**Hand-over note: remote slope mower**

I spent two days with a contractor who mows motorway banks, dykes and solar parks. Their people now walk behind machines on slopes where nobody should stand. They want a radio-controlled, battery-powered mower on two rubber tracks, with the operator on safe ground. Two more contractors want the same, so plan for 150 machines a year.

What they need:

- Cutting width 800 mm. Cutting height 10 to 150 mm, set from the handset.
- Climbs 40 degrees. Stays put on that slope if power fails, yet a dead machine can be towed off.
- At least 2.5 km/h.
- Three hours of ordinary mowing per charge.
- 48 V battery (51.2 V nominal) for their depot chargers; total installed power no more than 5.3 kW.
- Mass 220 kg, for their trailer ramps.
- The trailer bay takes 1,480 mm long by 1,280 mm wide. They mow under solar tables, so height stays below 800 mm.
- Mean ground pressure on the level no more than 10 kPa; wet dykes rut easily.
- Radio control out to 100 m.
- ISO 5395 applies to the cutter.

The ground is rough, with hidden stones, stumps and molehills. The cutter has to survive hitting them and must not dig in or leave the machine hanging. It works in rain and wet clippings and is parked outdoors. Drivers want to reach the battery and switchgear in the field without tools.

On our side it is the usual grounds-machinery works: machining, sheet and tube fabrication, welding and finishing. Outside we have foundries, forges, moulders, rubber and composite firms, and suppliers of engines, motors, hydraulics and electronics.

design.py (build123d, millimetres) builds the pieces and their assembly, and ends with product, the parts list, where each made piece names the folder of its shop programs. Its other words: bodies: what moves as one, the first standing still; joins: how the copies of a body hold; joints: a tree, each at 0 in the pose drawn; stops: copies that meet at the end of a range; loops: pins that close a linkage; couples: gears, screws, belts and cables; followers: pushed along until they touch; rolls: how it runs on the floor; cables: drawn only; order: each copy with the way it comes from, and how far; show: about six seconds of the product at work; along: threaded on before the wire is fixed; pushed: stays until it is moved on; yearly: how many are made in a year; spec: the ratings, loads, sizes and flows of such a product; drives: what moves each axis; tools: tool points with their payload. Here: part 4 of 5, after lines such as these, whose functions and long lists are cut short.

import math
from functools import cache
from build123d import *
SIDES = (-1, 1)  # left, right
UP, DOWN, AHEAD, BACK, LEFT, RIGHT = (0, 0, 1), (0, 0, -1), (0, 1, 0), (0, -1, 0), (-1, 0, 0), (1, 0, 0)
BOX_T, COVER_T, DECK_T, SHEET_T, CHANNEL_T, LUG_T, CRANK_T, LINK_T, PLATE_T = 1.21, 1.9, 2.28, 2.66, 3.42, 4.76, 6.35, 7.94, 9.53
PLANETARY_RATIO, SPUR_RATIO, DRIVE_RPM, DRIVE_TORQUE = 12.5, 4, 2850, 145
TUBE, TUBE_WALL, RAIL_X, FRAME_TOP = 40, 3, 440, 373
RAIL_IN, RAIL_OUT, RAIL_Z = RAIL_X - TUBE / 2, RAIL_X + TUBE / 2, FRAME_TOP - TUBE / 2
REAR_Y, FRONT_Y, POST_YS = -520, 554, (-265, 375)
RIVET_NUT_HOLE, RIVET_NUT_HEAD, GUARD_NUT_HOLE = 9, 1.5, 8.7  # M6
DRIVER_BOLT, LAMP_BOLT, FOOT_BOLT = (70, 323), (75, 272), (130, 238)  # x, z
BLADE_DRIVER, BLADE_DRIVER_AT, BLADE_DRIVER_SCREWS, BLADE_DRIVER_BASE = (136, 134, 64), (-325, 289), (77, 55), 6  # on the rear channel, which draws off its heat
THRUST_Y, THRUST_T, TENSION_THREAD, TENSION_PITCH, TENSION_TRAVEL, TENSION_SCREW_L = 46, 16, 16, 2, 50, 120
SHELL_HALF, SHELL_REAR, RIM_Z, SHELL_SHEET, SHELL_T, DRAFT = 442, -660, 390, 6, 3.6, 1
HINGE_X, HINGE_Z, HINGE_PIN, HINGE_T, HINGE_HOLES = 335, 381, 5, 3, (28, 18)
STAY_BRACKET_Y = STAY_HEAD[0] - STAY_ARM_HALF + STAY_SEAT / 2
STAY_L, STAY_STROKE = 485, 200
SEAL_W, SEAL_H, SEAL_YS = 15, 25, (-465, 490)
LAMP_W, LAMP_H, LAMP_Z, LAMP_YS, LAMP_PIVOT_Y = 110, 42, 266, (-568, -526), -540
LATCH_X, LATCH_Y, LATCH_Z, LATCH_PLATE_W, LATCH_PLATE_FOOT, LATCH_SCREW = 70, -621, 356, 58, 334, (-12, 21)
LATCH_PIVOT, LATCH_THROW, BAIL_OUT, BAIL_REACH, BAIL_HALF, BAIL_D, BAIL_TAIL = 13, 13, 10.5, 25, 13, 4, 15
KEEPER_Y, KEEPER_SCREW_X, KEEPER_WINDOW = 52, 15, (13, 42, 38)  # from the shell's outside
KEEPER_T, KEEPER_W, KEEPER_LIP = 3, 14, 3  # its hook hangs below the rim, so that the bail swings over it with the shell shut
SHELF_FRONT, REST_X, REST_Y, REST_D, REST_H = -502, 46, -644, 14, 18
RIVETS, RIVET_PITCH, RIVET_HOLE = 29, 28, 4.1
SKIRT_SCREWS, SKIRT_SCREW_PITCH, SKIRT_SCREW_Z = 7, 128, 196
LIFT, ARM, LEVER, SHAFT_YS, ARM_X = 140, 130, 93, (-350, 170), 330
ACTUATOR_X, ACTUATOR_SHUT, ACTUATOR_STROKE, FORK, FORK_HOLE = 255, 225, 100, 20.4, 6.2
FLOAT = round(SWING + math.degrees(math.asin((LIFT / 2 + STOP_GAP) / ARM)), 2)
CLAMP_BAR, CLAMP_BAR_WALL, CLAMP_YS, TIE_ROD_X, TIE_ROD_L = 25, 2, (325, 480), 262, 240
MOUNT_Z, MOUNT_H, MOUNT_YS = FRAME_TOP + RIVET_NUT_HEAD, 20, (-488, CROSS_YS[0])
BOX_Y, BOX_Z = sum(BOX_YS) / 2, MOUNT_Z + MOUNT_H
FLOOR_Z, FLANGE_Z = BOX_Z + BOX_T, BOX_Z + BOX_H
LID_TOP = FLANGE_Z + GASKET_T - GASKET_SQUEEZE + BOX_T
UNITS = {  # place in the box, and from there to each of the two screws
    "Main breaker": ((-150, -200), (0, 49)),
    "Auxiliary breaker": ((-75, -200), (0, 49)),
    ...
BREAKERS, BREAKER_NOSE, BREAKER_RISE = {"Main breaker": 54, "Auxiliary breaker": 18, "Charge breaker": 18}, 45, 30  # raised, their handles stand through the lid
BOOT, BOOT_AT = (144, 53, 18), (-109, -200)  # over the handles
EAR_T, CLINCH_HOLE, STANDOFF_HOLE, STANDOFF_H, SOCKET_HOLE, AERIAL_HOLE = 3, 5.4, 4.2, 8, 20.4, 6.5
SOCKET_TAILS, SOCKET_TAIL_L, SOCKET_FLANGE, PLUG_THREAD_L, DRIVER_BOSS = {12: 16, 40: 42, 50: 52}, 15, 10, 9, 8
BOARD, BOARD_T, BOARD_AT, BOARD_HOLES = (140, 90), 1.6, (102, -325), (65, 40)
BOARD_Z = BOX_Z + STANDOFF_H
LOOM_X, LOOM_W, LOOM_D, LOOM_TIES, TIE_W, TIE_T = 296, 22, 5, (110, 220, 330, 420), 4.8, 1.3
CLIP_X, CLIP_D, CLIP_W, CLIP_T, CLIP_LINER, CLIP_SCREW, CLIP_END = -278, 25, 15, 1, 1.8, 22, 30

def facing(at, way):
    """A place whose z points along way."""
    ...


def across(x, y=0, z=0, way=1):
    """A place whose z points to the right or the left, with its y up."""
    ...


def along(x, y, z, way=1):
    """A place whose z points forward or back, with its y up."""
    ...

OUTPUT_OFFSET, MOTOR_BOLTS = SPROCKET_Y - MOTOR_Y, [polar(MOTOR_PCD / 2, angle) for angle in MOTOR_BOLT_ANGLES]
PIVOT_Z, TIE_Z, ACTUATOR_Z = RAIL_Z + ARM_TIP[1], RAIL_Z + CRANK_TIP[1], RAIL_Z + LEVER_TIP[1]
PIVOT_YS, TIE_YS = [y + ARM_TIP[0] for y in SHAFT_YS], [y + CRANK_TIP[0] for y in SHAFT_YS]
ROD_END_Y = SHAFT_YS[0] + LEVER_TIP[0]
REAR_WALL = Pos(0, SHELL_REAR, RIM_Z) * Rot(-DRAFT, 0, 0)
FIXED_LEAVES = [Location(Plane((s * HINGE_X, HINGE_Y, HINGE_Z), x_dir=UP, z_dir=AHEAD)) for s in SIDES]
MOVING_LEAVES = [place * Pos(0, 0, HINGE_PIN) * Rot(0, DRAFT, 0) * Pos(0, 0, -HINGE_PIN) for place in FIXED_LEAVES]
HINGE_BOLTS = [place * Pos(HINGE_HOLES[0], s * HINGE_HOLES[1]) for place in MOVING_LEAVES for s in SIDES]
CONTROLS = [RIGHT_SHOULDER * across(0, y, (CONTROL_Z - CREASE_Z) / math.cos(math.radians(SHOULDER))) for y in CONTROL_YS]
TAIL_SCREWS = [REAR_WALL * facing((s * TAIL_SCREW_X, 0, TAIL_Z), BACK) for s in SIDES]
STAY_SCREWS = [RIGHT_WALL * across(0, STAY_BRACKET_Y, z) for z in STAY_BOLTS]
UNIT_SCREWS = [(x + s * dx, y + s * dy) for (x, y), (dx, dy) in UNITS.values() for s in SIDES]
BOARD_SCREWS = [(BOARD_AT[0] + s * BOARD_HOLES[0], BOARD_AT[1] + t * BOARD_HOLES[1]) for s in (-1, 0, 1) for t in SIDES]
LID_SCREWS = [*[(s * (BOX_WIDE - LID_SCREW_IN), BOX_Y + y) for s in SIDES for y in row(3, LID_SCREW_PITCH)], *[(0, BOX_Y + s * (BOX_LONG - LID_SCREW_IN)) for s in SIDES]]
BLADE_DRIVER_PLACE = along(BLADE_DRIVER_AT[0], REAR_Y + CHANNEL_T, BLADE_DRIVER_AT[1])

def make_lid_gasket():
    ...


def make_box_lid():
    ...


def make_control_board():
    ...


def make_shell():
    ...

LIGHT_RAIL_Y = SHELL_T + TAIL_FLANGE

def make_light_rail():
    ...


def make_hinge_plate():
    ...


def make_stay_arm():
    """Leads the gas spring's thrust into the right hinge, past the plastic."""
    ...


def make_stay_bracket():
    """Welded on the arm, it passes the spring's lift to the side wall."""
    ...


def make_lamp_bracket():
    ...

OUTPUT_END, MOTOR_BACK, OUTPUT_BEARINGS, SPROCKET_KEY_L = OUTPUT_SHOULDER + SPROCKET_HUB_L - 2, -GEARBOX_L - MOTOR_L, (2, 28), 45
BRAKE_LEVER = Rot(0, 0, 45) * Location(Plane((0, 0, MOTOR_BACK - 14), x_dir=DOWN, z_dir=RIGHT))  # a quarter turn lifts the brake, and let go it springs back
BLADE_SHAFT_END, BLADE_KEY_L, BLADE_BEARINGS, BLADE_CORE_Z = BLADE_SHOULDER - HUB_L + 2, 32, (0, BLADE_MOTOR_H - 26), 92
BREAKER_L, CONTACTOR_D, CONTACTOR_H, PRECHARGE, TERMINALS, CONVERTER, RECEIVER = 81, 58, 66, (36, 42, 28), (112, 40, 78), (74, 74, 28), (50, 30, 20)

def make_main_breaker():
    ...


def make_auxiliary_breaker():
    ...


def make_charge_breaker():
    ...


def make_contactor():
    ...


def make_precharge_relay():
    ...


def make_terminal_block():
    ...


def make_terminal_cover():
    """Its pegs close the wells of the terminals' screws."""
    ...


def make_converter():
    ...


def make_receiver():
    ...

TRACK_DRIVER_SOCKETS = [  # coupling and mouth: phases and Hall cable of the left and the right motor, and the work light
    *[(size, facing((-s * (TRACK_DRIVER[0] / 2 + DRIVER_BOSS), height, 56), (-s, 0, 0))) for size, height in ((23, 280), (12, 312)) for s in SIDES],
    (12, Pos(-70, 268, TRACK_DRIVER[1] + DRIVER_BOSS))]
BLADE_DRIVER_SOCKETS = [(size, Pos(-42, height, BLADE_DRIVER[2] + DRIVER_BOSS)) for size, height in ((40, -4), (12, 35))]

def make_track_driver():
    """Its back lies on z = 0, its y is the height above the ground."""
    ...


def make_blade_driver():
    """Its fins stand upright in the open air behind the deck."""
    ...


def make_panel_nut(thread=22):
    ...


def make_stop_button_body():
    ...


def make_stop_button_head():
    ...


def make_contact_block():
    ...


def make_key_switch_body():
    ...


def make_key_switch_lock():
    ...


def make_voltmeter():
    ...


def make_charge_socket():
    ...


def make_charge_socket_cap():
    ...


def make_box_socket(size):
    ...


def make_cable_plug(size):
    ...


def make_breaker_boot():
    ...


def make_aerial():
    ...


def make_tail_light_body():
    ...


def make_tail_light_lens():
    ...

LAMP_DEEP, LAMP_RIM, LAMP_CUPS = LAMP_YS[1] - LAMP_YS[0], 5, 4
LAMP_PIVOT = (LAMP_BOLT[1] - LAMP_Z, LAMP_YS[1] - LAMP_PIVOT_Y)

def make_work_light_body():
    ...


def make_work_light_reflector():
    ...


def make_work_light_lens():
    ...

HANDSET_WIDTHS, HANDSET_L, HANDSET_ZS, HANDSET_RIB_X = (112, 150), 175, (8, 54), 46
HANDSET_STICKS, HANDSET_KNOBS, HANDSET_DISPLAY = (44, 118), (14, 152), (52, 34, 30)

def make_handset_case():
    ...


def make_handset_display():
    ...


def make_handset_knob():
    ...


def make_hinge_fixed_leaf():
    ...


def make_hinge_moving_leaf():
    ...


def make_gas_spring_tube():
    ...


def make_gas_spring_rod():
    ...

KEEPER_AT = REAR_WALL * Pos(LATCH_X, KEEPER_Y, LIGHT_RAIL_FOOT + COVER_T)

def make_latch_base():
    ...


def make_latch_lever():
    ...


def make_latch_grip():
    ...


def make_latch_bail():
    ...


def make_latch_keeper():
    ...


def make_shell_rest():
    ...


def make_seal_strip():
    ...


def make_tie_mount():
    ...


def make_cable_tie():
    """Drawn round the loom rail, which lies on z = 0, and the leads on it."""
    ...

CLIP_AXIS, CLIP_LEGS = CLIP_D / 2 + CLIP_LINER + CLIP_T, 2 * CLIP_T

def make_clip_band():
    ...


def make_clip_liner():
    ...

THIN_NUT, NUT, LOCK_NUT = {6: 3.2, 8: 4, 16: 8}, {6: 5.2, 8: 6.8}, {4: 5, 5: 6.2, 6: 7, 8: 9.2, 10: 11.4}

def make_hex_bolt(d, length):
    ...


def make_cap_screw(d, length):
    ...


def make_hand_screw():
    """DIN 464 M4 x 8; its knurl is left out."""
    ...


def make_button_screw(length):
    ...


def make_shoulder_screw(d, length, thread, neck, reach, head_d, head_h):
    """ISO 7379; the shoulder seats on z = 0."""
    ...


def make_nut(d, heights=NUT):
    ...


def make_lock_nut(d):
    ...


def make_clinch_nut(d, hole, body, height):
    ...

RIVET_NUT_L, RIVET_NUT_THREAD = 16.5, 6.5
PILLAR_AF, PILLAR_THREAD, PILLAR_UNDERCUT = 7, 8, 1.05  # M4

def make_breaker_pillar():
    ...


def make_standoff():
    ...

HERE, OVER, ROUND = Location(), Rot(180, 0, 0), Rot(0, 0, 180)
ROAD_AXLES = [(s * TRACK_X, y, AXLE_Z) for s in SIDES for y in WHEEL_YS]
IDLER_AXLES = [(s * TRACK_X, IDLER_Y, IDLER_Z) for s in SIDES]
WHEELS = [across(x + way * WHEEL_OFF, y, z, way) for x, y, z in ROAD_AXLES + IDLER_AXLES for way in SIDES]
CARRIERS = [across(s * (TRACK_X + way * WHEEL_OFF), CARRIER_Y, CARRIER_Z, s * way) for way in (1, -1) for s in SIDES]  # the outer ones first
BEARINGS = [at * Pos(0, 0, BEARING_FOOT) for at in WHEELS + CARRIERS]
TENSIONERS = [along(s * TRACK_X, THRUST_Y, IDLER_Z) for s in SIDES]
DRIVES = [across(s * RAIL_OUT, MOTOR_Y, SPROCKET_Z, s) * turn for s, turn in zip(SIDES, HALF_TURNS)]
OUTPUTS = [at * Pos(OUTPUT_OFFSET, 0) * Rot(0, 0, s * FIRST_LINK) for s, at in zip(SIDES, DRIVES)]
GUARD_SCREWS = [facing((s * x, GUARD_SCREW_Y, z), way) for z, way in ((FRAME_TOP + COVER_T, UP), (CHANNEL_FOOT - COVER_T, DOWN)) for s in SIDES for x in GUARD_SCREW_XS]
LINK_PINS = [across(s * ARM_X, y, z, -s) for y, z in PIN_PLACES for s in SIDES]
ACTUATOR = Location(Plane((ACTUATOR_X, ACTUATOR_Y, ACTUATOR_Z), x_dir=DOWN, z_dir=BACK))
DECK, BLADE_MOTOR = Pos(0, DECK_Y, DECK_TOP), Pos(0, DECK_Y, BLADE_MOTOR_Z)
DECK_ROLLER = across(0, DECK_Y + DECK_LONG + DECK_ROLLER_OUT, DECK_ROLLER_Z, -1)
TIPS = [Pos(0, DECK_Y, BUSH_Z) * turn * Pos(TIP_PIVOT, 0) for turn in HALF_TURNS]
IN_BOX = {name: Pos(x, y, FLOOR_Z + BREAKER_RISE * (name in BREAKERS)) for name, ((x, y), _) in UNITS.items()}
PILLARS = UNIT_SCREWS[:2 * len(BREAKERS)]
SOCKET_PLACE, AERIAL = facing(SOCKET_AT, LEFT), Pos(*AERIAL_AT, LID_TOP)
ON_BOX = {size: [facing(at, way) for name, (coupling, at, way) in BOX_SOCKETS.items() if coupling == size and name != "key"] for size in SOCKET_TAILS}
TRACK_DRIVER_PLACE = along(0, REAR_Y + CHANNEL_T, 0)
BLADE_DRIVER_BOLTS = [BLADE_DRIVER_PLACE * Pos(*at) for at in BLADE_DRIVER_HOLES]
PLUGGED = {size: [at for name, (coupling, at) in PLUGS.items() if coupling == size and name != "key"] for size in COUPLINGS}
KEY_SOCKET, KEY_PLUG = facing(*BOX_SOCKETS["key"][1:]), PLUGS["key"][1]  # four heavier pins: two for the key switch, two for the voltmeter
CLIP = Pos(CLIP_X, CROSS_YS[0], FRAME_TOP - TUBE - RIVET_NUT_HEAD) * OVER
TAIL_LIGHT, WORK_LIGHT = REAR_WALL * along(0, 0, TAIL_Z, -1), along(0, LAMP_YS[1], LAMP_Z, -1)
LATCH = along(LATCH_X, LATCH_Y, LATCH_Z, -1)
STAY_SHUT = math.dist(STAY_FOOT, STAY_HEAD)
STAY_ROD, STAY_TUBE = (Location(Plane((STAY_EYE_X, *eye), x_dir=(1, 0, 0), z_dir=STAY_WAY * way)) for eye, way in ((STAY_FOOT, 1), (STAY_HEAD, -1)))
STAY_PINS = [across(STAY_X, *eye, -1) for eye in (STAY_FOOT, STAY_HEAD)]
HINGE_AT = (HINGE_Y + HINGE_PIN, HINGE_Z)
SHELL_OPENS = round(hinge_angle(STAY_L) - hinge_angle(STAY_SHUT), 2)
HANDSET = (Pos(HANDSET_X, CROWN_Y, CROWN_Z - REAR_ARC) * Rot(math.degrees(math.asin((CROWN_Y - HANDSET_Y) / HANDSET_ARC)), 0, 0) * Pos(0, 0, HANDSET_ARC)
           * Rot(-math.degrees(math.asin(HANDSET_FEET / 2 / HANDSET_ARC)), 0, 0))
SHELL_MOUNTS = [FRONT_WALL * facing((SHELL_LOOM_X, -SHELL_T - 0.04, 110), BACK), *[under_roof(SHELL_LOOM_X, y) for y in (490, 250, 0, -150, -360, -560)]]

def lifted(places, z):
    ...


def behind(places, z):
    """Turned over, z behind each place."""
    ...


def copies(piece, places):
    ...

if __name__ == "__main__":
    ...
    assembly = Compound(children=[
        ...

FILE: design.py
        *copies(make_clinch_nut(4, CLINCH_HOLE, 7.9, 2), [Pos(x, y, z) * OVER for places, z in ((UNIT_SCREWS, BOX_Z), (LID_SCREWS, FLANGE_Z - BOX_T)) for x, y in places]),  # Clinch nut
        *copies(make_standoff(), [Pos(x, y, BOX_Z) for x, y in BOARD_SCREWS]),  # Standoff
        *copies(make_box_socket(12), ON_BOX[12]),  # Signal socket
        *copies(make_panel_nut(SOCKET_TAILS[12]), behind(ON_BOX[12], BOX_T)),  # Signal socket nut
        KEY_SOCKET * make_box_socket(12),  # Key switch socket-1
        KEY_SOCKET * Pos(0, 0, -BOX_T) * OVER * make_panel_nut(SOCKET_TAILS[12]),  # Key switch socket nut-1
        *copies(make_box_socket(40), ON_BOX[40]),  # Power socket
        *copies(make_panel_nut(SOCKET_TAILS[40]), behind(ON_BOX[40], BOX_T)),  # Power socket nut
        *copies(make_box_socket(50), ON_BOX[50]),  # Battery socket
        *copies(make_panel_nut(SOCKET_TAILS[50]), behind(ON_BOX[50], BOX_T)),  # Battery socket nut
        *copies(make_breaker_pillar(), [Pos(x, y, FLOOR_Z) for x, y in PILLARS]),  # Breaker pillar
        IN_BOX["Main breaker"] * make_main_breaker(),  # Main breaker-1
        IN_BOX["Auxiliary breaker"] * make_auxiliary_breaker(),  # Auxiliary breaker-1
        IN_BOX["Charge breaker"] * make_charge_breaker(),  # Charge breaker-1
        IN_BOX["Contactor"] * make_contactor(),  # Contactor-1
        IN_BOX["Terminal block"] * make_terminal_block(),  # Terminal block-1
        IN_BOX["Terminal block"] * Pos(0, 0, TERMINALS[2]) * make_terminal_cover(),  # Terminal cover-1
        IN_BOX["Converter"] * make_converter(),  # Converter-1
        IN_BOX["Precharge relay"] * make_precharge_relay(),  # Precharge relay-1
        IN_BOX["Receiver"] * make_receiver(),  # Receiver-1
        *copies(make_cap_screw(4, 8), [IN_BOX[name] * Pos(s * dx, s * dy, EAR_T) for name, (_, (dx, dy)) in UNITS.items() for s in SIDES]),  # Unit screw

        Pos(*BOARD_AT, BOARD_Z) * make_control_board(),  # Control board-1
        *copies(make_cap_screw(3, 6), [Pos(x, y, BOARD_Z + BOARD_T) for x, y in BOARD_SCREWS]),  # Board screw
        SOCKET_PLACE * make_charge_socket(),  # Charge socket-1
        SOCKET_PLACE * Pos(0, 0, -BOX_T) * OVER * make_panel_nut(20),  # Charge socket nut-1
        SOCKET_PLACE * Pos(0, 0, 12) * make_charge_socket_cap(),  # Charge socket cap-1
        Pos(0, BOX_Y, FLANGE_Z) * make_lid_gasket(),  # Lid gasket-1
        HERE * make_box_lid(),  # Box lid-1
        Pos(*BOOT_AT, LID_TOP) * make_breaker_boot(),  # Breaker boot-1
        *copies(make_hand_screw(), [Pos(x, y, LID_TOP) for x, y in LID_SCREWS]),  # Lid screw
        AERIAL * make_aerial(),  # Aerial-1
        AERIAL * Pos(0, 0, -BOX_T) * OVER * make_nut(6, THIN_NUT),  # Aerial nut-1
        TRACK_DRIVER_PLACE * make_track_driver(),  # Track driver-1
        *copies(make_hex_bolt(8, 16), [along(s * DRIVER_BOLT[0], REAR_Y, DRIVER_BOLT[1], -1) for s in SIDES]),  # Driver bolt
        *copies(make_hex_bolt(6, 16), [along(s * FOOT_BOLT[0], REAR_Y, FOOT_BOLT[1], -1) for s in SIDES]),  # Driver foot bolt
        BLADE_DRIVER_PLACE * make_blade_driver(),  # Blade driver-1
        *copies(make_cap_screw(6, 16), lifted(BLADE_DRIVER_BOLTS, BLADE_DRIVER_BASE)),  # Blade driver screw
        *copies(make_clinch_nut(6, GUARD_NUT_HOLE, 11, 4), behind(BLADE_DRIVER_BOLTS, CHANNEL_T)),  # Blade driver nut
        *copies(make_cable_plug(12), PLUGGED[12]),  # Signal plug
        KEY_PLUG * make_cable_plug(12),  # Key switch plug-1
        *copies(make_cable_plug(23), PLUGGED[23]),  # Track motor plug
        *copies(make_cable_plug(40), PLUGGED[40]),  # Power plug
        *copies(make_cable_plug(50), PLUGGED[50]),  # Battery plug
        CLIP * make_clip_band(),  # Clip band-1
        CLIP * along(0, -CLIP_W / 2, CLIP_AXIS) * make_clip_liner(),  # Clip liner-1
        CLIP * Pos(CLIP_SCREW, 0, CLIP_LEGS) * make_button_screw(20),  # Clip screw-1
        *copies(make_cable_tie(), [Pos(LOOM_X, y, FRAME_TOP) for y in LOOM_TIES]),  # Cable tie
        *copies(make_lamp_bracket(), [Pos(0, REAR_Y, LAMP_BOLT[1]) * Rot(0, 90 - 90 * s, 0) for s in SIDES]),  # Lamp bracket
        *copies(make_cap_screw(6, 16), [along(s * LAMP_BOLT[0], REAR_Y - SHEET_T, LAMP_BOLT[1], -1) for s in SIDES]),  # Lamp bracket bolt
        WORK_LIGHT * make_work_light_body(),  # Work light body-1
        WORK_LIGHT * Pos(0, 0, LAMP_DEEP - 13) * make_work_light_reflector(),  # Work light reflector-1
        WORK_LIGHT * Pos(0, 0, LAMP_DEEP - 3) * make_work_light_lens(),  # Work light lens-1
        *copies(make_cap_screw(5, 10), [across(s * (LAMP_W / 2 + SHEET_T), LAMP_PIVOT_Y, LAMP_BOLT[1], s) for s in SIDES]),  # Lamp screw
        # Shell
        HERE * make_shell(),  # Shell-1
        *copies(make_hinge_fixed_leaf(), FIXED_LEAVES),  # Hinge fixed leaf
        *copies(make_hinge_moving_leaf(), MOVING_LEAVES),  # Hinge moving leaf
        MOVING_LEAVES[0] * Pos(HINGE_HOLES[0], 0, -SHELL_T) * make_hinge_plate(),  # Hinge plate-1
        HERE * make_stay_arm(),  # Stay arm-1
        *copies(make_button_screw(16), lifted(HINGE_BOLTS, HINGE_T)),  # Shell hinge screw
        *copies(make_button_screw(10), [at * Pos(-HINGE_HOLES[0], s * HINGE_HOLES[1], HINGE_T) for at in FIXED_LEAVES for s in SIDES]),  # Frame hinge screw
        TAIL_LIGHT * make_tail_light_body(),  # Tail light body-1
        TAIL_LIGHT * Pos(0, 0, -2) * make_tail_light_lens(),  # Tail light lens-1
        REAR_WALL * make_light_rail(),  # Light rail-1
        *copies(make_button_screw(16), TAIL_SCREWS),  # Tail light screw
        *copies(make_lock_nut(6), behind(TAIL_SCREWS, LIGHT_RAIL_Y + COVER_T)),  # Tail light nut
        KEEPER_AT * make_latch_keeper(),  # Latch keeper-1
        *copies(make_cap_screw(4, 12), [KEEPER_AT * Pos(s * KEEPER_SCREW_X, 0, KEEPER_T) for s in SIDES]),  # Keeper screw
        *copies(make_lock_nut(4), behind([KEEPER_AT * Pos(s * KEEPER_SCREW_X, 0) for s in SIDES], COVER_T)),  # Keeper nut
        LATCH * make_latch_base(),  # Latch base-1
        LATCH * make_latch_lever(),  # Latch lever-1
        LATCH * make_latch_grip(),  # Latch grip-1
        LATCH * make_latch_bail(),  # Latch bail-1
        *copies(make_cap_screw(4, 6), [LATCH * Pos(s * LATCH_SCREW[1], LATCH_SCREW[0], 2) for s in SIDES]),  # Latch screw
        *copies(make_shell_rest(), [Pos(s * REST_X, REST_Y, FRAME_TOP + CHANNEL_T) for s in SIDES]),  # Shell rest
        *copies(make_lock_nut(5), [facing((s * REST_X, REST_Y, FRAME_TOP), DOWN) for s in SIDES]),  # Shell rest nut
        *copies(make_tie_mount(), SHELL_MOUNTS),  # Tie mount
        *copies(make_seal_strip(), [Pos(s * (SHELL_HALF - SEAL_W / 2), SEAL_YS[0], FRAME_TOP) for s in SIDES]),  # Seal strip
        Pos(0, STAY_BRACKET_Y) * make_stay_bracket(),  # Stay bracket-1
        *copies(make_button_screw(16), STAY_SCREWS),  # Stay bracket screw
        *copies(make_lock_nut(6), behind(STAY_SCREWS, SHELL_T + SHEET_T)),  # Stay bracket nut
        STAY_ROD * make_gas_spring_rod(),  # Gas spring rod-1
        STAY_TUBE * make_gas_spring_tube(),  # Gas spring tube-1
        *copies(make_shoulder_screw(8, 12, 6, 2.6, 11, 13, 5.5), STAY_PINS),  # Stay pin
        *copies(make_nut(6), behind(STAY_PINS, CRANK_T)),  # Stay pin nut
        CONTROLS[0] * make_stop_button_body(),  # Stop button body-1
        CONTROLS[0] * make_stop_button_head(),  # Stop button head-1
        CONTROLS[0] * make_contact_block(),  # Stop button contacts-1
        CONTROLS[1] * make_key_switch_body(),  # Key switch body-1
        CONTROLS[1] * make_key_switch_lock(),  # Key switch lock-1
        CONTROLS[1] * make_contact_block(),  # Key switch contacts-1
        CONTROLS[2] * make_voltmeter(),  # Voltmeter-1
        *copies(make_panel_nut(22), behind(CONTROLS, SHELL_T)),  # Panel nut
        HANDSET * make_handset_case(),  # Handset case-1
        HANDSET * Pos(0, HANDSET_DISPLAY[2], HANDSET_ZS[1] + 2) * make_handset_display(),  # Handset display-1
        *copies(make_handset_knob(), [HANDSET * Pos(s * HANDSET_KNOBS[0], HANDSET_KNOBS[1], HANDSET_ZS[1]) for s in SIDES]),  # Handset knob
    ])


# ---------------------------------------------------------------- The product

def some(name, *numbers):
    return [f"{name}-{n}" for n in numbers]


def each(name, count, first=1):
    return some(name, *range(first, first + count))


def ones(*names, n=1):
    return [f"{name}-{n}" for name in names]


def made(material, finish, *names):
    return {name: {"folder": name.lower().replace(" ", "_").replace("-", "_"), "material": material, "finish": finish} for name in names}


def standard(bought, finish, *names):
    return {name: {"bought": bought, "finish": finish} for name in names}


def unit(bought, parts):
    """parts: name: (material, finish, grams, threads...)."""
    return {name: {"bought": bought, "material": material, "finish": finish, "grams": grams, **({"threads": threads} if threads else {})} for name, (material, finish, grams, *threads) in parts.items()}


def thread(male, d, start, end, pitch=None):
    return {"male": male, "d": d, "pitch": pitch or {4: 0.7, 5: 0.8, 6: 1, 8: 1.25, 10: 1.5}[d], "from": list(start), "to": list(end)}


def stud(d, top, foot, pitch=None):
    return thread(True, d, (0, 0, top), (0, 0, foot), pitch)


def tapped(d, at, top, foot, pitch=None):
    return thread(False, d, (*at, top), (*at, foot), pitch)


def coupling_pitch(size):
    return 1 if size < 30 else 1.5


def socket_threads(sockets):
    return [thread(False, size, *[[round(v, 2) for v in (mouth * Pos(0, 0, z)).position] for z in (0, -PLUG_THREAD_L - 0.5)], coupling_pitch(size)) for size, mouth in sockets]


def socket_unit(bought, name, size, grams, nut_grams):
    tail = SOCKET_TAILS[size]
    return unit(bought, {name: ("zinc alloy", "chrome", grams, stud(tail, 0, -SOCKET_TAIL_L, 1.5), *socket_threads([(size, Pos(0, 0, SOCKET_FLANGE))])), f"{name} nut": ("zinc alloy", "chrome", nut_grams, tapped(tail, (0, 0), 0, 5, 1.5))})


def plug_unit(bought, name, size, grams):
    return unit(bought, {name: ("PA6 and zinc alloy", BLACK_PLASTIC, grams, stud(size, 0, -PLUG_THREAD_L, coupling_pitch(size)))})


STEEL, BLACK, ZINC, DARK = "mild steel S235", "#16181b paint", "zinc steel", "blackened steel"
BLACK_PLASTIC, GREY_PLASTIC = "black plastic", "grey plastic"

PIECES = {
    **made(STEEL, BLACK, "Side rail", "Crush sleeve", "Cross tube", "Front tube", "Hinge pad", "Rear channel", "Latch shelf", "Latch plate", "Post", "Beam stub", "Beam pad", "Track beam", "Strut", "Carrier lug", "Sleeve stub", "Sleeve",
           "Thrust box", "Thrust plate", "Stay lug", "Actuator lug", "Slider", "Push plate", "Motor guard", "Bell crank", "Actuator lever", "Deck", "Motor ring", "Anti-wrap ring", "Deck rib",
           "Deck tower", "Deck lug", "Deck baffle", "Deck skid", "Deck stop", "Roller lug", "Tow eye", "Loom rail", "Clamp strip", "Weight strip", "Battery tray", "Clamp bar", "Lamp bracket", "Light rail", "Stay arm", "Stay bracket"),
    **made(STEEL, ZINC, "Carrier spacer", "End washer", "Bush plate", "Tie link", "Hanger link", "Hinge plate"),
    **made("structural steel S355", BLACK, "Motor plate", "Axle", "Carrier axle", "Lift shaft", "Blade bar"),
    **made(STEEL, DARK, "Wheel hub"),
    **made("steel C45", DARK, "Blade hub", "Blade bush"),
    **made("wear steel 450 HB", DARK, "Blade tip"),
    **made("ductile iron", BLACK, "Sprocket"),
    **made("PA6", "#26282b plastic", "Wheel", "Carrier roller", "Deck roller"),
    **made("rubber EPDM", "black rubber", "Rear skirt", "Battery pad", "Clamp pad"),
    **made("foam", "black rubber", "Lid gasket"),
    **made("steel DC01", "#8d9296 paint", "Electrical box", "Box front wall", "Box rear wall", "Box lid"),
    **made("ASA", "#eef1f3 plastic", "Shell"),
    **made("FR4", "green", "Control board"),
    "Track": {"bought": "rubber track with steel cords and cores, 150 x 80 x 41", "material": "rubber", "finish": "#2b2c2e rubber", "grams": 12500},
    **unit("geared motor: planetary and spur gearbox 50:1, brushless motor 48 V 1000 W 2850 rpm with Hall sensors, spring brake 24 V 6 N m holding with a hand release that springs back, IP65", {
        "Gearbox case": ("aluminium, steel ring gear", BLACK, 2700, *[tapped(10, at, 0, -20) for at in MOTOR_BOLTS]), "Planet carrier": ("steel", "steel", 1400),
        "Gearbox output": ("steel", "steel", 1500, tapped(10, (0, 0), OUTPUT_END, OUTPUT_END - 28)),
        "Output bearing": ("bearing steel", "steel", 230), "Output seal": ("rubber NBR", "black rubber", 15),
        "Motor housing": ("aluminium", BLACK, 1100), "Motor stator": ("electrical steel and copper", "copper", 2200), "Motor rotor": ("steel and magnets", "steel", 1100),
        "Motor brake": ("steel", ZINC, 700), "Brake lever": ("steel", DARK, 19), "Motor end cover": ("aluminium", BLACK, 250)}),
    **unit("brushless blade motor 48 V 3000 W 2000 rpm with Hall sensors, IP65", {
        "Blade motor housing": ("aluminium", "aluminium", 3000), "Blade motor stator": ("electrical steel and copper", "copper", 4800),
        "Blade motor rotor": ("steel and magnets", "steel", 2900, tapped(10, (0, 0), BLADE_SHAFT_END, BLADE_SHAFT_END + 26)), "Blade motor bearing": ("bearing steel", "steel", 200)}),
    **unit("electric linear actuator 24 V, 1500 N, 6 mm/s, stroke 100, self-locking, with end switches", {
        "Actuator housing": ("aluminium and zinc", "aluminium", 450), "Actuator motor": ("steel", "black paint", 273), "Actuator rod": ("stainless steel", "chrome", 300)}),
    **unit("LiFePO4 battery 51.2 V 80 Ah with BMS protection 200 A, fuse and thermistor, IP65", {"Battery": ("cells in a steel case", "#28456e paint", 33000)}),
    **unit("DC circuit breaker and isolator switch 200 A with finger-proof terminals", {"Main breaker": ("PA6", "white plastic", 450)}),
    **unit("DC circuit breaker 10 A with finger-proof terminals", {"Auxiliary breaker": ("PA6", "white plastic", 110)}),
    **unit("DC circuit breaker 32 A with finger-proof terminals", {"Charge breaker": ("PA6", "white plastic", 110)}),
    **unit("sealed DC contactor 250 A with an auxiliary contact and boots over its studs, coil 24 V 4 W", {"Contactor": ("PA6", BLACK_PLASTIC, 430)}),
    **unit("precharge relay 60 V 5 A with resistor 22 ohm 25 W, coil 24 V 1 W", {"Precharge relay": ("PA6", BLACK_PLASTIC, 60)}),
    **unit("two-pole distribution terminal block 250 A with two fuses 100 A and a clear press-on cover", {"Terminal block": ("PA6 and brass", GREY_PLASTIC, 430), "Terminal cover": ("PC", "clear", 15)}),
    **unit("DC converter 48 V to 24 V 10 A", {"Converter": ("aluminium", "aluminium", 280)}),
    **unit("brushless motor driver 48 V 80 A with an enable input, that brakes its motor when enable, command or supply fail, potted, IP67", {
        "Blade driver": ("aluminium", BLACK, 1700, *socket_threads(BLADE_DRIVER_SOCKETS))}),
    **unit("two-channel regenerative brushless motor driver 48 V 2 x 45 A with an enable input and the brakes' cores wired straight through, potted, IP67", {
        "Track driver": ("aluminium", BLACK, 1900, *[tapped(d, (s * x, z), 0, 16) for (x, z), d in ((DRIVER_BOLT, 8), (LAMP_BOLT, 6), (FOOT_BOLT, 6)) for s in SIDES], *socket_threads(TRACK_DRIVER_SOCKETS))}),
    **socket_unit("keyed circular panel socket M12, 8 pins, 60 V 2 A, IP67", "Signal socket", 12, 21, 3),
    **socket_unit("keyed circular panel socket M12, 4 pins, 60 V 4 A, IP67", "Key switch socket", 12, 21, 3),
    **socket_unit("keyed circular panel socket M40, 100 A, IP67", "Power socket", 40, 110, 15),
    **socket_unit("keyed circular panel socket M50, two-pole 200 A, IP67", "Battery socket", 50, 190, 19),
    **plug_unit("keyed circular cable plug M12, 8 pins, 60 V 2 A, IP67", "Signal plug", 12, 23),
    **plug_unit("keyed circular cable plug M12, 4 pins, 60 V 4 A, IP67", "Key switch plug", 12, 23),
    **plug_unit("keyed circular cable plug M23, three-pole 45 A, IP67", "Track motor plug", 23, 90),
    **plug_unit("keyed circular cable plug M40, 100 A, IP67", "Power plug", 40, 260),
    **plug_unit("keyed circular cable plug M50, two-pole 200 A, IP67", "Battery plug", 50, 420),
    **unit("self-adhesive sealing boot for breaker handles, clear silicone, 160 x 69", {"Breaker boot": ("silicone", "clear", 38)}),
    **unit("cushioned steel loop clamp for a bundle of 25, long leg, M6", {"Clip band": ("steel", ZINC, 15), "Clip liner": ("rubber", "black rubber", 3)}),
    **unit("cable tie 4.8 x 200, black nylon, 220 N", {"Cable tie": ("PA6", BLACK_PLASTIC, 1)}),
    **unit("radio receiver 2.4 GHz 5 V with failsafe", {"Receiver": ("ABS", BLACK_PLASTIC, 25)}),
    **unit("stub aerial 2.4 GHz with M6 bulkhead", {"Aerial": ("TPU and brass", BLACK_PLASTIC, 12, stud(6, 0, -10))}),
    **unit("charge socket 60 V 25 A, two-pole, 20 mm, with a sealing cap", {
        "Charge socket": ("zinc alloy", "chrome", 30, stud(20, 0, -16, 1)), "Charge socket nut": ("zinc alloy", "chrome", 6, tapped(20, (0, 0), 0, 5, 1)), "Charge socket cap": ("rubber", "black rubber", 4)}),
    **unit("emergency stop switch 22 mm, latching mushroom head, two NC contacts 24 V 6 A", {
        "Stop button body": ("PA6", "yellow plastic", 14, stud(22, 0, -13, 1.5)), "Stop button head": ("PA6", "red plastic", 14), "Stop button contacts": ("PA6", GREY_PLASTIC, 28)}),
    **unit("key switch 22 mm, off and on, 60 V 5 A", {
        "Key switch body": ("PA6", BLACK_PLASTIC, 12, stud(22, 0, -13, 1.5)), "Key switch lock": ("zinc alloy", "chrome", 24), "Key switch contacts": ("PA6", GREY_PLASTIC, 20)}),
    **unit("panel voltmeter 22 mm, 5 to 60 V", {"Voltmeter": ("PA6", BLACK_PLASTIC, 18, stud(22, 0, -40, 1.5))}),
    **unit("panel nut M22 x 1.5", {"Panel nut": ("PA6", GREY_PLASTIC, 4, tapped(22, (0, 0), 0, 5, 1.5))}),
    **unit("LED tail light bar 24 V 6 W, 564 x 32", {"Tail light body": ("PC", "#b9aeb8 plastic", 130), "Tail light lens": ("PC", "#ff4f8f plastic", 60)}),
    **unit("LED work light 24 V 12 W, four lenses", {
        "Work light body": ("aluminium", BLACK, 210, *[thread(False, 5, (s * LAMP_W / 2, *LAMP_PIVOT), (s * (LAMP_W / 2 - 10), *LAMP_PIVOT)) for s in SIDES]),
        "Work light reflector": ("PC", "chrome", 15), "Work light lens": ("PC", "clear", 8)}),
    **unit("radio handset 2.4 GHz, 10 channels, with a stop switch and its own cells", {"Handset case": ("ABS", "#a9b3b8 plastic", 520), "Handset display": ("glass", "#4a4f5c plastic", 8), "Handset knob": ("ABS", BLACK_PLASTIC, 2)}),
    **unit("butt hinge 80 x 64 x 3, stainless", {"Hinge fixed leaf": ("stainless steel", "stainless steel", 75), "Hinge moving leaf": ("stainless steel", "stainless steel", 64)}),
    **unit("gas spring with eyes 8/18, stroke 200, length 485, 250 N", {"Gas spring tube": ("steel", "black paint", 158), "Gas spring rod": ("steel", "chrome", 115)}),
    **unit("toggle latch with a threaded bail, set by its nuts, and a red grip, 1600 N", {
        "Latch base": ("steel", ZINC, 26), "Latch lever": ("steel", ZINC, 24), "Latch grip": ("PVC", "#d42a3c plastic", 3), "Latch bail": ("spring steel", ZINC, 17)}),
    **unit("catch plate for a toggle latch", {"Latch keeper": ("steel", ZINC, 31)}),
    **unit("rubber bumper 14 x 18 with a stud M5 x 10", {"Shell rest": ("rubber", "#d8d6cc rubber", 5, stud(5, 0, -10))}),
    **unit("self-adhesive EPDM foam strip 15 x 25", {"Seal strip": ("foam", "black rubber", 55)}),
    **unit("rubber buffer mount 20 x 20 M6, stud 18 mm and tapped hole", {
        "Buffer stud plate": ("steel", ZINC, 8.6, stud(6, 0, -18)), "Buffer rubber": ("rubber", "black rubber", 5.6), "Buffer nut plate": ("steel", ZINC, 5.8, tapped(6, (0, 0), MOUNT_H, MOUNT_H - 6))}),
    **unit("rubber edge channel for 3.5 mm sheet, cut to 185", {"Window edging": ("rubber", "black rubber", 2)}),
    **unit("rubber edge channel for 3.5 mm sheet, cut to 157", {"Port edging": ("rubber", "black rubber", 2)}),
    **unit("self-adhesive cable tie mount 19 x 19", {"Tie mount": ("PA6", "white plastic", 1)}),
    **unit("blind rivet nut M6, flat head, sheet 3-5.5, steel", {"Rivet nut": ("mild steel", ZINC, 4.7, tapped(6, (0, 0), RIVET_NUT_THREAD - RIVET_NUT_L, -RIVET_NUT_L))}),
    **unit("male-female hexagon standoff M4 x 30 + 8, 7 across flats, brass", {"Breaker pillar": ("brass", "brass", 10.8, stud(4, -PILLAR_UNDERCUT, -PILLAR_THREAD), tapped(4, (0, 0), BREAKER_RISE, BREAKER_RISE - PILLAR_THREAD))}),
    **unit("ribbed tube end plug for tube 40 x 40 x 3", {"Rail plug": ("HDPE", BLACK_PLASTIC, 9)}),
    **unit("ribbed tube end plug for tube 40 x 40 x 2", {"Stub plug": ("HDPE", BLACK_PLASTIC, 9)}),
    **unit("ribbed tube end plug for tube 60 x 40 x 2", {"Beam plug": ("HDPE", BLACK_PLASTIC, 14)}),
    **unit("ribbed tube end plug for tube 40 x 20 x 2", {"Rib plug": ("HDPE", BLACK_PLASTIC, 5)}),
    **unit("flanged composite bush 20 x 23 x 11, flange 30", {"Shaft bush": ("steel, bronze and PTFE", "tin-plated steel", 12)}),
    **unit("flanged composite bush 10 x 12 x 9, flange 18", {"Link bush": ("steel, bronze and PTFE", "tin-plated steel", 3.4)}),
    **unit("shoulder screw 12 x 60, M10, ISO 7379, 12.9", {"Roller pin": ("alloy steel 12.9", DARK, 77, stud(10, -3, -16))}),
    **unit("shoulder screw 10 x 10, M8, ISO 7379, 12.9", {"Link pin": ("alloy steel 12.9", DARK, 20.4, stud(8, -2.8, -13))}),
    **unit("shoulder screw 8 x 12, M6, ISO 7379, 12.9", {"Stay pin": ("alloy steel 12.9", DARK, 12, stud(6, -2.6, -11))}),
    **unit("shoulder screw 6 x 30, M5, ISO 7379, 12.9", {"Actuator pin": ("alloy steel 12.9", DARK, 10, stud(5, -2.4, -9.5))}),
    **unit("parallel key DIN6885 A 8 x 7 x 45, steel C45", {"Sprocket key": ("steel C45", "bright steel", 19)}),
    **unit("parallel key DIN6885 A 8 x 7 x 32, steel C45", {"Blade key": ("steel C45", "bright steel", 13.3)}),
    **unit("bore circlip DIN 472 47 x 1.75, groove 49.5 x 1.85", {"Bore circlip": ("spring steel", DARK, 6.5)}),
    **unit("shaft circlip DIN 471 20 x 1.2, groove 19 x 1.3", {"Shaft circlip": ("spring steel", DARK, 1.3)}),
    **unit("wedge lock washer DIN 25201 M10, 10.7 x 21 x 2.5", {name: ("hardened steel", ZINC, 5) for name in ("Lock washer", "Gearbox washer")}),
    **unit("wedge lock washer DIN 25201 M8, 8.7 x 13.5 x 2.5", {name: ("hardened steel", ZINC, 1.6) for name in ("Blade motor washer", "Bar washer")}),
    **unit("steel blind rivet 4 x 12, dome, zinc steel, grip 6.5 to 8.5", {"Rivet": ("mild steel", ZINC, 1.7)}),
    **standard("BEARING 6204-2RS", DARK, "Bearing inner ring", "Bearing outer ring"),
    **standard("ISO4017 M16x120", DARK, "Tension screw"),
    **standard("ISO4017 M10x30", DARK, "Sprocket bolt", "Blade bolt"),
    **standard("ISO4017 M8x50", DARK, "Bush plate bolt"),
    **standard("ISO4017 M8x20", DARK, "Bar screw"),
    **standard("ISO4017 M8x16", DARK, "Driver bolt"),
    **standard("ISO4017 M6x16", DARK, "Driver foot bolt", "Skirt screw"),
    **standard("ISO4762 M10x30", DARK, "Gearbox screw"),
    **standard("ISO4762 M8x25", DARK, "Blade motor screw"),
    **standard("ISO4762 M6x16", DARK, "Lamp bracket bolt", "Blade driver screw"),
    **standard("ISO4762 M5x10", ZINC, "Lamp screw"),
    **standard("ISO4762 M4x12", ZINC, "Keeper screw"),
    **standard("ISO4762 M4x8", ZINC, "Unit screw"),
    **unit("knurled thumb screw DIN 464 M4 x 8, steel", {"Lid screw": ("steel", ZINC, 8.7, stud(4, 0, -8))}),
    **standard("ISO4762 M4x6", ZINC, "Latch screw"),
    **standard("ISO4762 M3x6", ZINC, "Board screw"),
    **standard("ISO7380 M6x20", ZINC, "Clip screw"),
    **standard("ISO7380 M6x16", "stainless steel", "Tail light screw", "Stay bracket screw", "Shell hinge screw"),
    **standard("ISO7380 M6x10", DARK, "Guard screw", "Frame hinge screw"),
    **standard("ISO7380 M6x6", ZINC, "Buffer screw"),
    **standard("ISO10642 M10x35", DARK, "Tip screw"),
    **standard("ISO4035 M16", DARK, "Jam nut"),
    **standard("ISO4035 M8", ZINC, "Tie rod jam nut"),
    **standard("ISO4035 M6", ZINC, "Aerial nut"),
    **standard("ISO4032 M8", ZINC, "Link pin nut"),
    **standard("ISO4032 M6", ZINC, "Stay pin nut"),
    **standard("ISO7040 M10", ZINC, "Tip nut", "Roller nut"),
    **standard("ISO7040 M8", ZINC, "Tie rod nut"),
    **standard("ISO7040 M6", ZINC, "Tail light nut", "Stay bracket nut", "Skirt nut"),
    **standard("ISO7040 M5", ZINC, "Actuator pin nut", "Shell rest nut"),
    **standard("ISO10511 M4", ZINC, "Keeper nut"),
    **standard("ISO7089 M5", ZINC, "Float washer"),
    **standard(f"ROD M8x{TIE_ROD_L}", ZINC, "Tie rod"),
    **standard("CLINCH M6", ZINC, "Guard nut", "Blade driver nut"),
    **standard("CLINCH M4", ZINC, "Clinch nut"),
    **standard("STANDOFF M3x8", ZINC, "Standoff"),
}
for name in ("Bore circlip", "Shaft circlip", "Cable tie"):
    PIECES[name]["flexible"] = True
PIECES["Rivet"]["set"] = True

HANDS = {1: "left", 2: "right"}
OUTWARD = {1: LEFT, 2: RIGHT}
RING_NAMES = ("Bearing inner ring", "Bearing outer ring")
DISCS = each("Wheel", len(WHEELS)) + each("Carrier roller", len(CARRIERS))
DISC_NAMES = [f"{kind} {n}" for kind, count in (("road wheel", 2 * len(ROAD_AXLES)), ("idler", 2 * len(IDLER_AXLES)), ("carrier roller", len(CARRIERS))) for n in range(1, count + 1)]
DISC_HANDS = [1 if at.position.X < 0 else 2 for at in BEARINGS]
IDLERS = {1: (17, 18), 2: (19, 20)}
GEARMOTOR = {n: ones("Gearbox case", "Planet carrier", "Gearbox output", "Output seal", "Motor housing", "Motor stator", "Motor rotor", "Motor brake", "Brake lever", "Motor end cover", n=n) + each("Output bearing", 2, 2 * n - 1) for n in HANDS}
BLADE_UNIT = ones("Blade motor housing", "Blade motor stator", "Blade motor rotor") + each("Blade motor bearing", 2)
CLINCH_NUTS = len(UNIT_SCREWS + LID_SCREWS)
HANDSET_UNIT = ones("Handset case", "Handset display") + each("Handset knob", 2)


def pins(*numbers):
    return some("Link pin", *numbers) + some("Link pin nut", *numbers)


BODIES = {
    "frame": ["Side rail-1"],
    **{f"{hand} sprocket": ones("Gearbox output", "Sprocket key", "Sprocket", "End washer", "Lock washer", "Sprocket bolt", n=n) for n, hand in HANDS.items()},
    **{f"{hand} rotor": [f"Motor rotor-{n}"] for n, hand in HANDS.items()},
    **{f"{hand} brake release": [f"Brake lever-{n}"] for n, hand in HANDS.items()},
    **{f"{hand} planet carrier": [f"Planet carrier-{n}"] for n, hand in HANDS.items()},
    **{f"{hand} tension screw": [f"Tension screw-{n}"] for n, hand in HANDS.items()},
    **{f"{hand} slider": [*ones("Slider", "Push plate", n=n), f"Axle-{8 + n}", *some("Bearing inner ring", *IDLERS[n]), *some("Shaft circlip", *IDLERS[n])] for n, hand in HANDS.items()},
    **{name: [disc, *ones("Wheel hub", "Bearing outer ring", "Bore circlip", n=n)] for n, (name, disc) in enumerate(zip(DISC_NAMES, DISCS), 1)},
    "rear lift shaft": ["Lift shaft-1", *each("Bell crank", 2), *each("Actuator lever", 2), *pins(1, 2, 3, 4)],
    "float pin": [*ones("Actuator pin", "Actuator pin nut", n=2), "Float washer-1"],
    "front lift shaft": ["Lift shaft-2", *each("Bell crank", 2, 3), *pins(5, 6, 7, 8)],
    **{f"{hand} tie link": [f"Tie link-{n}", *some("Link bush", n + 2, n + 4)] for n, hand in HANDS.items()},
    **{f"{hand} hanger link": [f"Hanger link-{n}", *some("Link bush", n + 6, n + 8)] for n, hand in HANDS.items()},
    "actuator": ones("Actuator housing", "Actuator motor"),
    "actuator rod": ["Actuator rod-1"],
    "deck": [*ones("Deck", "Motor ring", "Anti-wrap ring", "Rear skirt", "Clamp strip", "Roller pin", "Roller nut", "Blade motor housing", "Blade motor stator"), *pins(9, 10),
             *each("Skirt screw", SKIRT_SCREWS), *each("Skirt nut", SKIRT_SCREWS), *each("Rivet", RIVETS),
             *[copy for name in ("Deck rib", "Rib plug", "Deck skid", "Blade motor screw", "Blade motor washer") for copy in each(name, 4)],
             *[copy for name in ("Deck tower", "Deck lug", "Deck baffle", "Roller lug", "Link bush", "Weight strip", "Blade motor bearing") for copy in each(name, 2)]],
    "deck roller": ["Deck roller-1"],
    "blade": [*ones("Blade motor rotor", "Blade key", "Blade hub", "Blade bar", "Blade bolt"), "Lock washer-3", *[copy for name in ("Bar screw", "Bar washer", "Blade bush", "Tip screw", "Tip nut") for copy in each(name, 2)]],
    **{f"{hand} blade tip": [f"Blade tip-{n}"] for n, hand in HANDS.items()},
    "shell": [*ones("Shell", "Tail light body", "Tail light lens", "Light rail", "Latch keeper", "Hinge plate", "Stay arm", "Stay bracket", "Stop button body", "Stop button contacts", "Key switch body", "Key switch contacts", "Voltmeter"),
              *ones("Stay pin", "Stay pin nut", n=2), *each("Panel nut", 3), *each("Shell hinge screw", 4), *each("Tie mount", len(SHELL_MOUNTS)),
              *[copy for name in ("Hinge moving leaf", "Tail light screw", "Tail light nut", "Keeper screw", "Keeper nut", "Stay bracket screw", "Stay bracket nut") for copy in each(name, 2)]],
    "gas spring rod": ["Gas spring rod-1"],
    "gas spring tube": ["Gas spring tube-1"],
    "latch lever": ones("Latch lever", "Latch grip"),
    "latch bail": ["Latch bail-1"],
    "stop button": ["Stop button head-1"],
    "key": ["Key switch lock-1"],
    "handset": HANDSET_UNIT,
}


def joined(how, copy, *others):
    return [[copy, other, how] for other in others]


JOINS = [
    *joined("weld", "Rear channel-1", "Latch shelf-1", *each("Motor plate", 2), *each("Tow eye", 2, 3)),
    *joined("weld", "Latch shelf-1", "Latch plate-1"),
    *joined("weld", "Cross tube-1", *each("Actuator lug", 2), *each("Deck stop", 2)),
    *joined("weld", "Loom rail-1", *each("Cross tube", 2), "Front tube-1"),
    *joined("weld", "Side rail-2", "Stay lug-1"),
    *joined("weld", "Front tube-1", *each("Hinge pad", 2), *each("Tow eye", 2), "Battery tray-1"),
    *joined("weld", "Cross tube-2", "Battery tray-1"),
    *joined("weld", "Stay arm-1", "Stay bracket-1"),
    *[join for n in HANDS for join in (
        *joined("weld", f"Side rail-{n}", *each("Cross tube", 2), "Front tube-1", "Rear channel-1", *each("Post", 2, 2 * n - 1), *ones("Motor plate", "Carrier lug", n=n), *some("Sleeve stub", n, n + 2, n + 4)),
        *joined("weld", f"Side rail-{n}", *some("Crush sleeve", 2 * n - 1, 2 * n, 2 * n + 3, 2 * n + 4)),
        *joined("weld", f"Track beam-{n}", *each("Beam pad", 2, 2 * n - 1), *each("Axle", 4, 4 * n - 3)),
        *joined("weld", f"Carrier lug-{n}", f"Carrier axle-{n}", f"Post-{2 * n - 1}"),
        *joined("weld", f"Sleeve-{n}", *some("Sleeve stub", n, n + 2)),
        *joined("weld", f"Thrust box-{n}", f"Sleeve stub-{n + 4}", f"Thrust plate-{n}"),
        *joined("weld", f"Slider-{n}", f"Push plate-{n}", f"Axle-{8 + n}"),
        *joined("weld", f"Lift shaft-{n}", *each("Bell crank", 2, 2 * n - 1)),
        *joined("weld", f"Deck rib-{n}", *each("Deck rib", 2, 3), *ones("Deck tower", "Deck lug", n=n)),
        *joined("press", f"Deck rib-{n}", *some("Rib plug", n, n + 2)),
        *joined("press", f"Deck stop-{n}", f"Rib plug-{n + 4}"),
        *joined("press", f"Side rail-{n}", f"Rail plug-{n}"),
        *joined("press", f"Track beam-{n}", *some("Beam plug", n, n + 2)),
        *joined("press", f"Deck tower-{n}", f"Link bush-{n}"),
        *joined("press", f"Tie link-{n}", *some("Link bush", n + 2, n + 4)),
        *joined("press", f"Hanger link-{n}", *some("Link bush", n + 6, n + 8)),
        *joined("glue", f"Side rail-{n}", f"Seal strip-{n}"),
        *joined("glue", f"Clamp bar-{n}", f"Clamp pad-{n}"))],
    *[join for n in range(1, 5) for join in (*joined("weld", f"Post-{n}", f"Beam stub-{n}", f"Strut-{n}"), *joined("weld", f"Beam stub-{n}", f"Beam pad-{n}", f"Strut-{n}"), *joined("press", f"Beam stub-{n}", f"Stub plug-{n}"), *joined("press", f"Bush plate-{n}", f"Shaft bush-{n}"))],
    *joined("weld", "Lift shaft-1", *each("Actuator lever", 2)),
    *joined("weld", "Deck-1", "Motor ring-1", "Anti-wrap ring-1", *each("Deck rib", 4), *each("Deck skid", 4), *each("Deck baffle", 2), *each("Roller lug", 2)),
    *joined("weld", "Motor ring-1", *each("Deck rib", 2, 3)),
    *[join for n, disc in enumerate(DISCS, 1) for join in joined("press", f"Wheel hub-{n}", disc, f"Bearing outer ring-{n}")],
    *joined("weld", "Electrical box-1", *ones("Box rear wall", "Box front wall")),
    *joined("press", "Electrical box-1", *each("Clinch nut", CLINCH_NUTS - 2), *each("Standoff", len(BOARD_SCREWS))),
    *[[wall, f"Clinch nut-{n}", "press"] for n, wall in enumerate(ones("Box rear wall", "Box front wall"), CLINCH_NUTS - 1)],
    *joined("glue", "Electrical box-1", "Lid gasket-1"),
    *joined("glue", "Box lid-1", "Breaker boot-1"),
    *joined("press", "Charge socket-1", "Charge socket cap-1"),
    *joined("press", "Terminal block-1", "Terminal cover-1"),
    *joined("press", "Rear channel-1", *each("Guard nut", len(GUARD_SCREWS)), *each("Blade driver nut", 4)),
    *joined("crimp", "Rear channel-1", *each("Rivet nut", 2)),
    *joined("crimp", "Cross tube-1", *each("Rivet nut", 3, 3)),
    *joined("tie", "Loom rail-1", *each("Cable tie", len(LOOM_TIES))),
    *joined("snap", "Rear channel-1", *each("Window edging", 2), "Port edging-1"),
    *joined("glue", "Shell-1", *each("Tie mount", len(SHELL_MOUNTS))),
    *joined("glue", "Battery tray-1", "Battery pad-1"),
    *joined("glue", "Tail light body-1", "Tail light lens-1"),
    *joined("glue", "Work light body-1", "Work light lens-1"),
    *joined("glue", "Handset case-1", "Handset display-1"),
    *joined("press", "Handset case-1", *each("Handset knob", 2)),
    *joined("glue", "Latch lever-1", "Latch grip-1"),
    *[[f"{name} body-1", f"{name} contacts-1", "press"] for name in ("Stop button", "Key switch")],
]


def joint(kind, name, on, at, axis=RIGHT, **more):
    """The body that moves has the joint's name, unless moves says otherwise."""
    return {"name": name, "type": kind, "on": on, "moves": name, "at": [round(v, 3) for v in at], "axis": list(axis), **more}


def way_of(place):
    return tuple(round(v, 5) for v in Plane(place).z_dir)


def loop(first, second, at):
    return {"between": [first, second], "at": list(at), "axis": list(RIGHT)}


LATCH_OPENS, LATCH_HOOKS = 120, 70

JOINTS = [
    *[joint("hinge", f"{hand} {part}", "frame", places[n - 1].position, LEFT) for n, hand in HANDS.items() for part, places in (("sprocket", OUTPUTS), ("planet carrier", DRIVES), ("rotor", DRIVES))],
    *[joint("hinge", f"{hand} brake release", "frame", (at * BRAKE_LEVER).position, way_of(at * BRAKE_LEVER), range=[0, 90], holds_by=ones("Brake lever", "Motor brake", n=n)) for (n, hand), at in zip(HANDS.items(), DRIVES)],
    # The screws also go 30 further forward as a track stretches, and their jam nuts are backed off first; here the track keeps its shape and the nut stays
    *[joint("screw", f"{hand} tension screw", "frame", TENSIONERS[n - 1].position, AHEAD, pitch=TENSION_PITCH, range=[-360 * TENSION_TRAVEL / TENSION_PITCH, 0]) for n, hand in HANDS.items()],
    *[joint("slide", f"{hand} slider", "frame", TENSIONERS[n - 1].position, AHEAD, range=[-TENSION_TRAVEL, 0]) for n, hand in HANDS.items()],
    *[joint("hinge", name, f"{HANDS[n]} slider" if name.startswith("idler") else "frame", at.position, LEFT) for name, n, at in zip(DISC_NAMES, DISC_HANDS, BEARINGS)],
    joint("hinge", "actuator", "frame", ACTUATOR.position),
    joint("slide", "deck lift", "actuator", ACTUATOR.position, BACK, moves="actuator rod", range=[-ACTUATOR_STROKE, 0]),
    *[joint("hinge", f"{end} lift shaft", "frame", (0, y, RAIL_Z)) for end, y in zip(("rear", "front"), SHAFT_YS)],
    joint("hinge", "deck float", "rear lift shaft", (ACTUATOR_X, SHAFT_YS[0], RAIL_Z), LEFT, moves="float pin", range=[0, FLOAT], after={"deck lift": -ACTUATOR_STROKE}, holds_by="load"),
    *[joint("hinge", f"{hand} tie link", "rear lift shaft", LINK_PINS[n + 1].position) for n, hand in HANDS.items()],
    *[joint("hinge", f"{hand} hanger link", "front lift shaft", LINK_PINS[n + 5].position) for n, hand in HANDS.items()],
    joint("hinge", "deck", "rear lift shaft", (0, PIVOT_YS[0], PIVOT_Z)),
    joint("hinge", "deck roller", "deck", DECK_ROLLER.position, LEFT),
    joint("hinge", "blade", "deck", BLADE_MOTOR.position, DOWN),
    *[joint("hinge", f"{hand} blade tip", "blade", TIPS[n - 1].position, UP, holds_by="load") for n, hand in HANDS.items()],
    # The bail's nuts are set to draw the shell onto its rests, which give as the lever passes dead centre; here the bail lies just clear of the keeper
    joint("hinge", "latch lever", "frame", (LATCH * Pos(0, 0, LATCH_PIVOT)).position, LEFT, range=[0, LATCH_OPENS], holds_by=["Latch bail-1", "Latch keeper-1"]),
    joint("hinge", "latch bail", "latch lever", (LATCH * Pos(0, -LATCH_THROW, BAIL_OUT)).position, RIGHT, range=[0, LATCH_OPENS + 20]),
    joint("hinge", "shell", "frame", (0, *HINGE_AT), LEFT, range=[0, SHELL_OPENS], after={"latch lever": LATCH_HOOKS, "latch bail": LATCH_OPENS + 20}, holds_by=["Gas spring tube-1", "Gas spring rod-1"]),
    joint("hinge", "gas spring rod", "frame", STAY_ROD.position),
    joint("slide", "gas spring tube", "gas spring rod", STAY_TUBE.position, way_of(STAY_ROD), range=[STAY_L - STAY_STROKE - STAY_SHUT, STAY_L - STAY_SHUT]),
    joint("slide", "stop button", "shell", CONTROLS[0].position, way_of(CONTROLS[0]), range=[-5, 0]),
    joint("hinge", "key", "shell", CONTROLS[1].position, way_of(CONTROLS[1]), range=[-90, 0]),
    joint("slide", "handset", "shell", HANDSET.position, UP, range=[0, 150], loose=True),
]

LOOPS = [
    loop("actuator rod", "float pin", (ACTUATOR_X, ROD_END_Y, ACTUATOR_Z)),
    *[loop(f"{hand} tie link", "front lift shaft", LINK_PINS[n + 3].position) for n, hand in HANDS.items()],
    *[loop(f"{hand} hanger link", "deck", LINK_PINS[n + 7].position) for n, hand in HANDS.items()],
    loop("gas spring tube", "shell", STAY_TUBE.position),
]

COUPLES = [
    *[{"follows": f"{hand} planet carrier", "drive": f"{hand} sprocket", "ratio": -SPUR_RATIO, "between": ones("Planet carrier", "Gearbox output", n=n), "unit": True} for n, hand in HANDS.items()],
    *[{"follows": f"{hand} rotor", "drive": f"{hand} planet carrier", "ratio": PLANETARY_RATIO, "between": ones("Motor rotor", "Planet carrier", n=n), "unit": True} for n, hand in HANDS.items()],
    *[{"follows": name, "drive": f"{HANDS[n]} sprocket", "between": [disc, f"Sprocket-{n}"], "belt": f"Track-{n}"} for name, disc, n in zip(DISC_NAMES, DISCS, DISC_HANDS)],
]


def put(what, way=None, travel=60, **more):
    return {"put": [what] if isinstance(what, str) else what, **({"from": list(way), "travel": travel} if way else {}), **more}


def outward(name, travel=60, count=1, first=1):
    """count copies from the left, and as many from the right."""
    return [put(each(name, count, first + (n - 1) * count), OUTWARD[n], travel) for n in HANDS]


def group(name, *steps):
    return {"group": name, "steps": list(steps)}


def back(way):
    return [-v for v in way]


def disc_steps(n):
    """A disc gets its hub, bearing and circlip aside, and then goes on its axle."""
    out = way_of(BEARINGS[n - 1])
    return group(DISC_NAMES[n - 1], put(DISCS[n - 1]), put(f"Wheel hub-{n}", out, 25), put(ones(*RING_NAMES, n=n), out, 25), put(f"Bore circlip-{n}", out, 10))


def pin_steps(*numbers):
    return [step for n in numbers for step in (put(f"Link pin-{n}", way_of(LINK_PINS[n - 1]), 26), put(f"Link pin nut-{n}", back(way_of(LINK_PINS[n - 1])), 12))]


WALL_OUT = {"rear": way_of(TAIL_LIGHT), "front": way_of(HINGE_BOLTS[0]), "shoulder": way_of(CONTROLS[0]), "right": way_of(STAY_SCREWS[0])}

ORDER = [
    # The frame is welded in a jig
    put("Side rail-1"), put([*each("Cross tube", 2), "Front tube-1"], UP), put("Side rail-2", RIGHT), put(some("Crush sleeve", 1, 2, 5, 6), LEFT), put(some("Crush sleeve", 3, 4, 7, 8), RIGHT),
    put(each("Hinge pad", 2), AHEAD), put("Battery tray-1", UP), put("Rear channel-1", BACK), put("Latch shelf-1", UP), put("Latch plate-1", DOWN),
    put(each("Post", 4), DOWN), put(each("Beam stub", 4), DOWN), put(each("Beam pad", 4), DOWN), put(each("Track beam", 2), DOWN), put(each("Strut", 4), UP, 250), *outward("Axle", 110, 4),
    *outward("Motor plate"), *outward("Carrier lug"), *outward("Carrier axle"), put(each("Sleeve stub", 6), UP), put(each("Sleeve", 2) + each("Thrust box", 2), UP), put(each("Thrust plate", 2), UP),
    put(["Stay lug-1", "Loom rail-1", *each("Actuator lug", 2)], UP), put(each("Deck stop", 2), DOWN), put(each("Tow eye", 2), AHEAD), put(each("Tow eye", 2, 3), DOWN), put(each("Rib plug", 2, 5), DOWN, 25),
    put(each("Rail plug", 2) + each("Beam plug", 2, 3), AHEAD, 25), put(each("Beam plug", 2), BACK, 25), *outward("Stub plug", 25, 2),
    *[put(each("Guard nut", 4, first), path=[[0, 0, s * 12], [0, 45, 0], [0, 0, -200]]) for first, s in ((1, -1), (5, 1))],
    put(each("Blade driver nut", 4), BACK, 12), put(each("Rivet nut", 4), UP, 25), put("Rivet nut-5", DOWN, 25),
    put("Blade driver-1", path=[[0, 60, 0], [0, 0, -300]]), put(each("Blade driver screw", 4), path=[[0, 90, 0], [0, 0, -300]]),
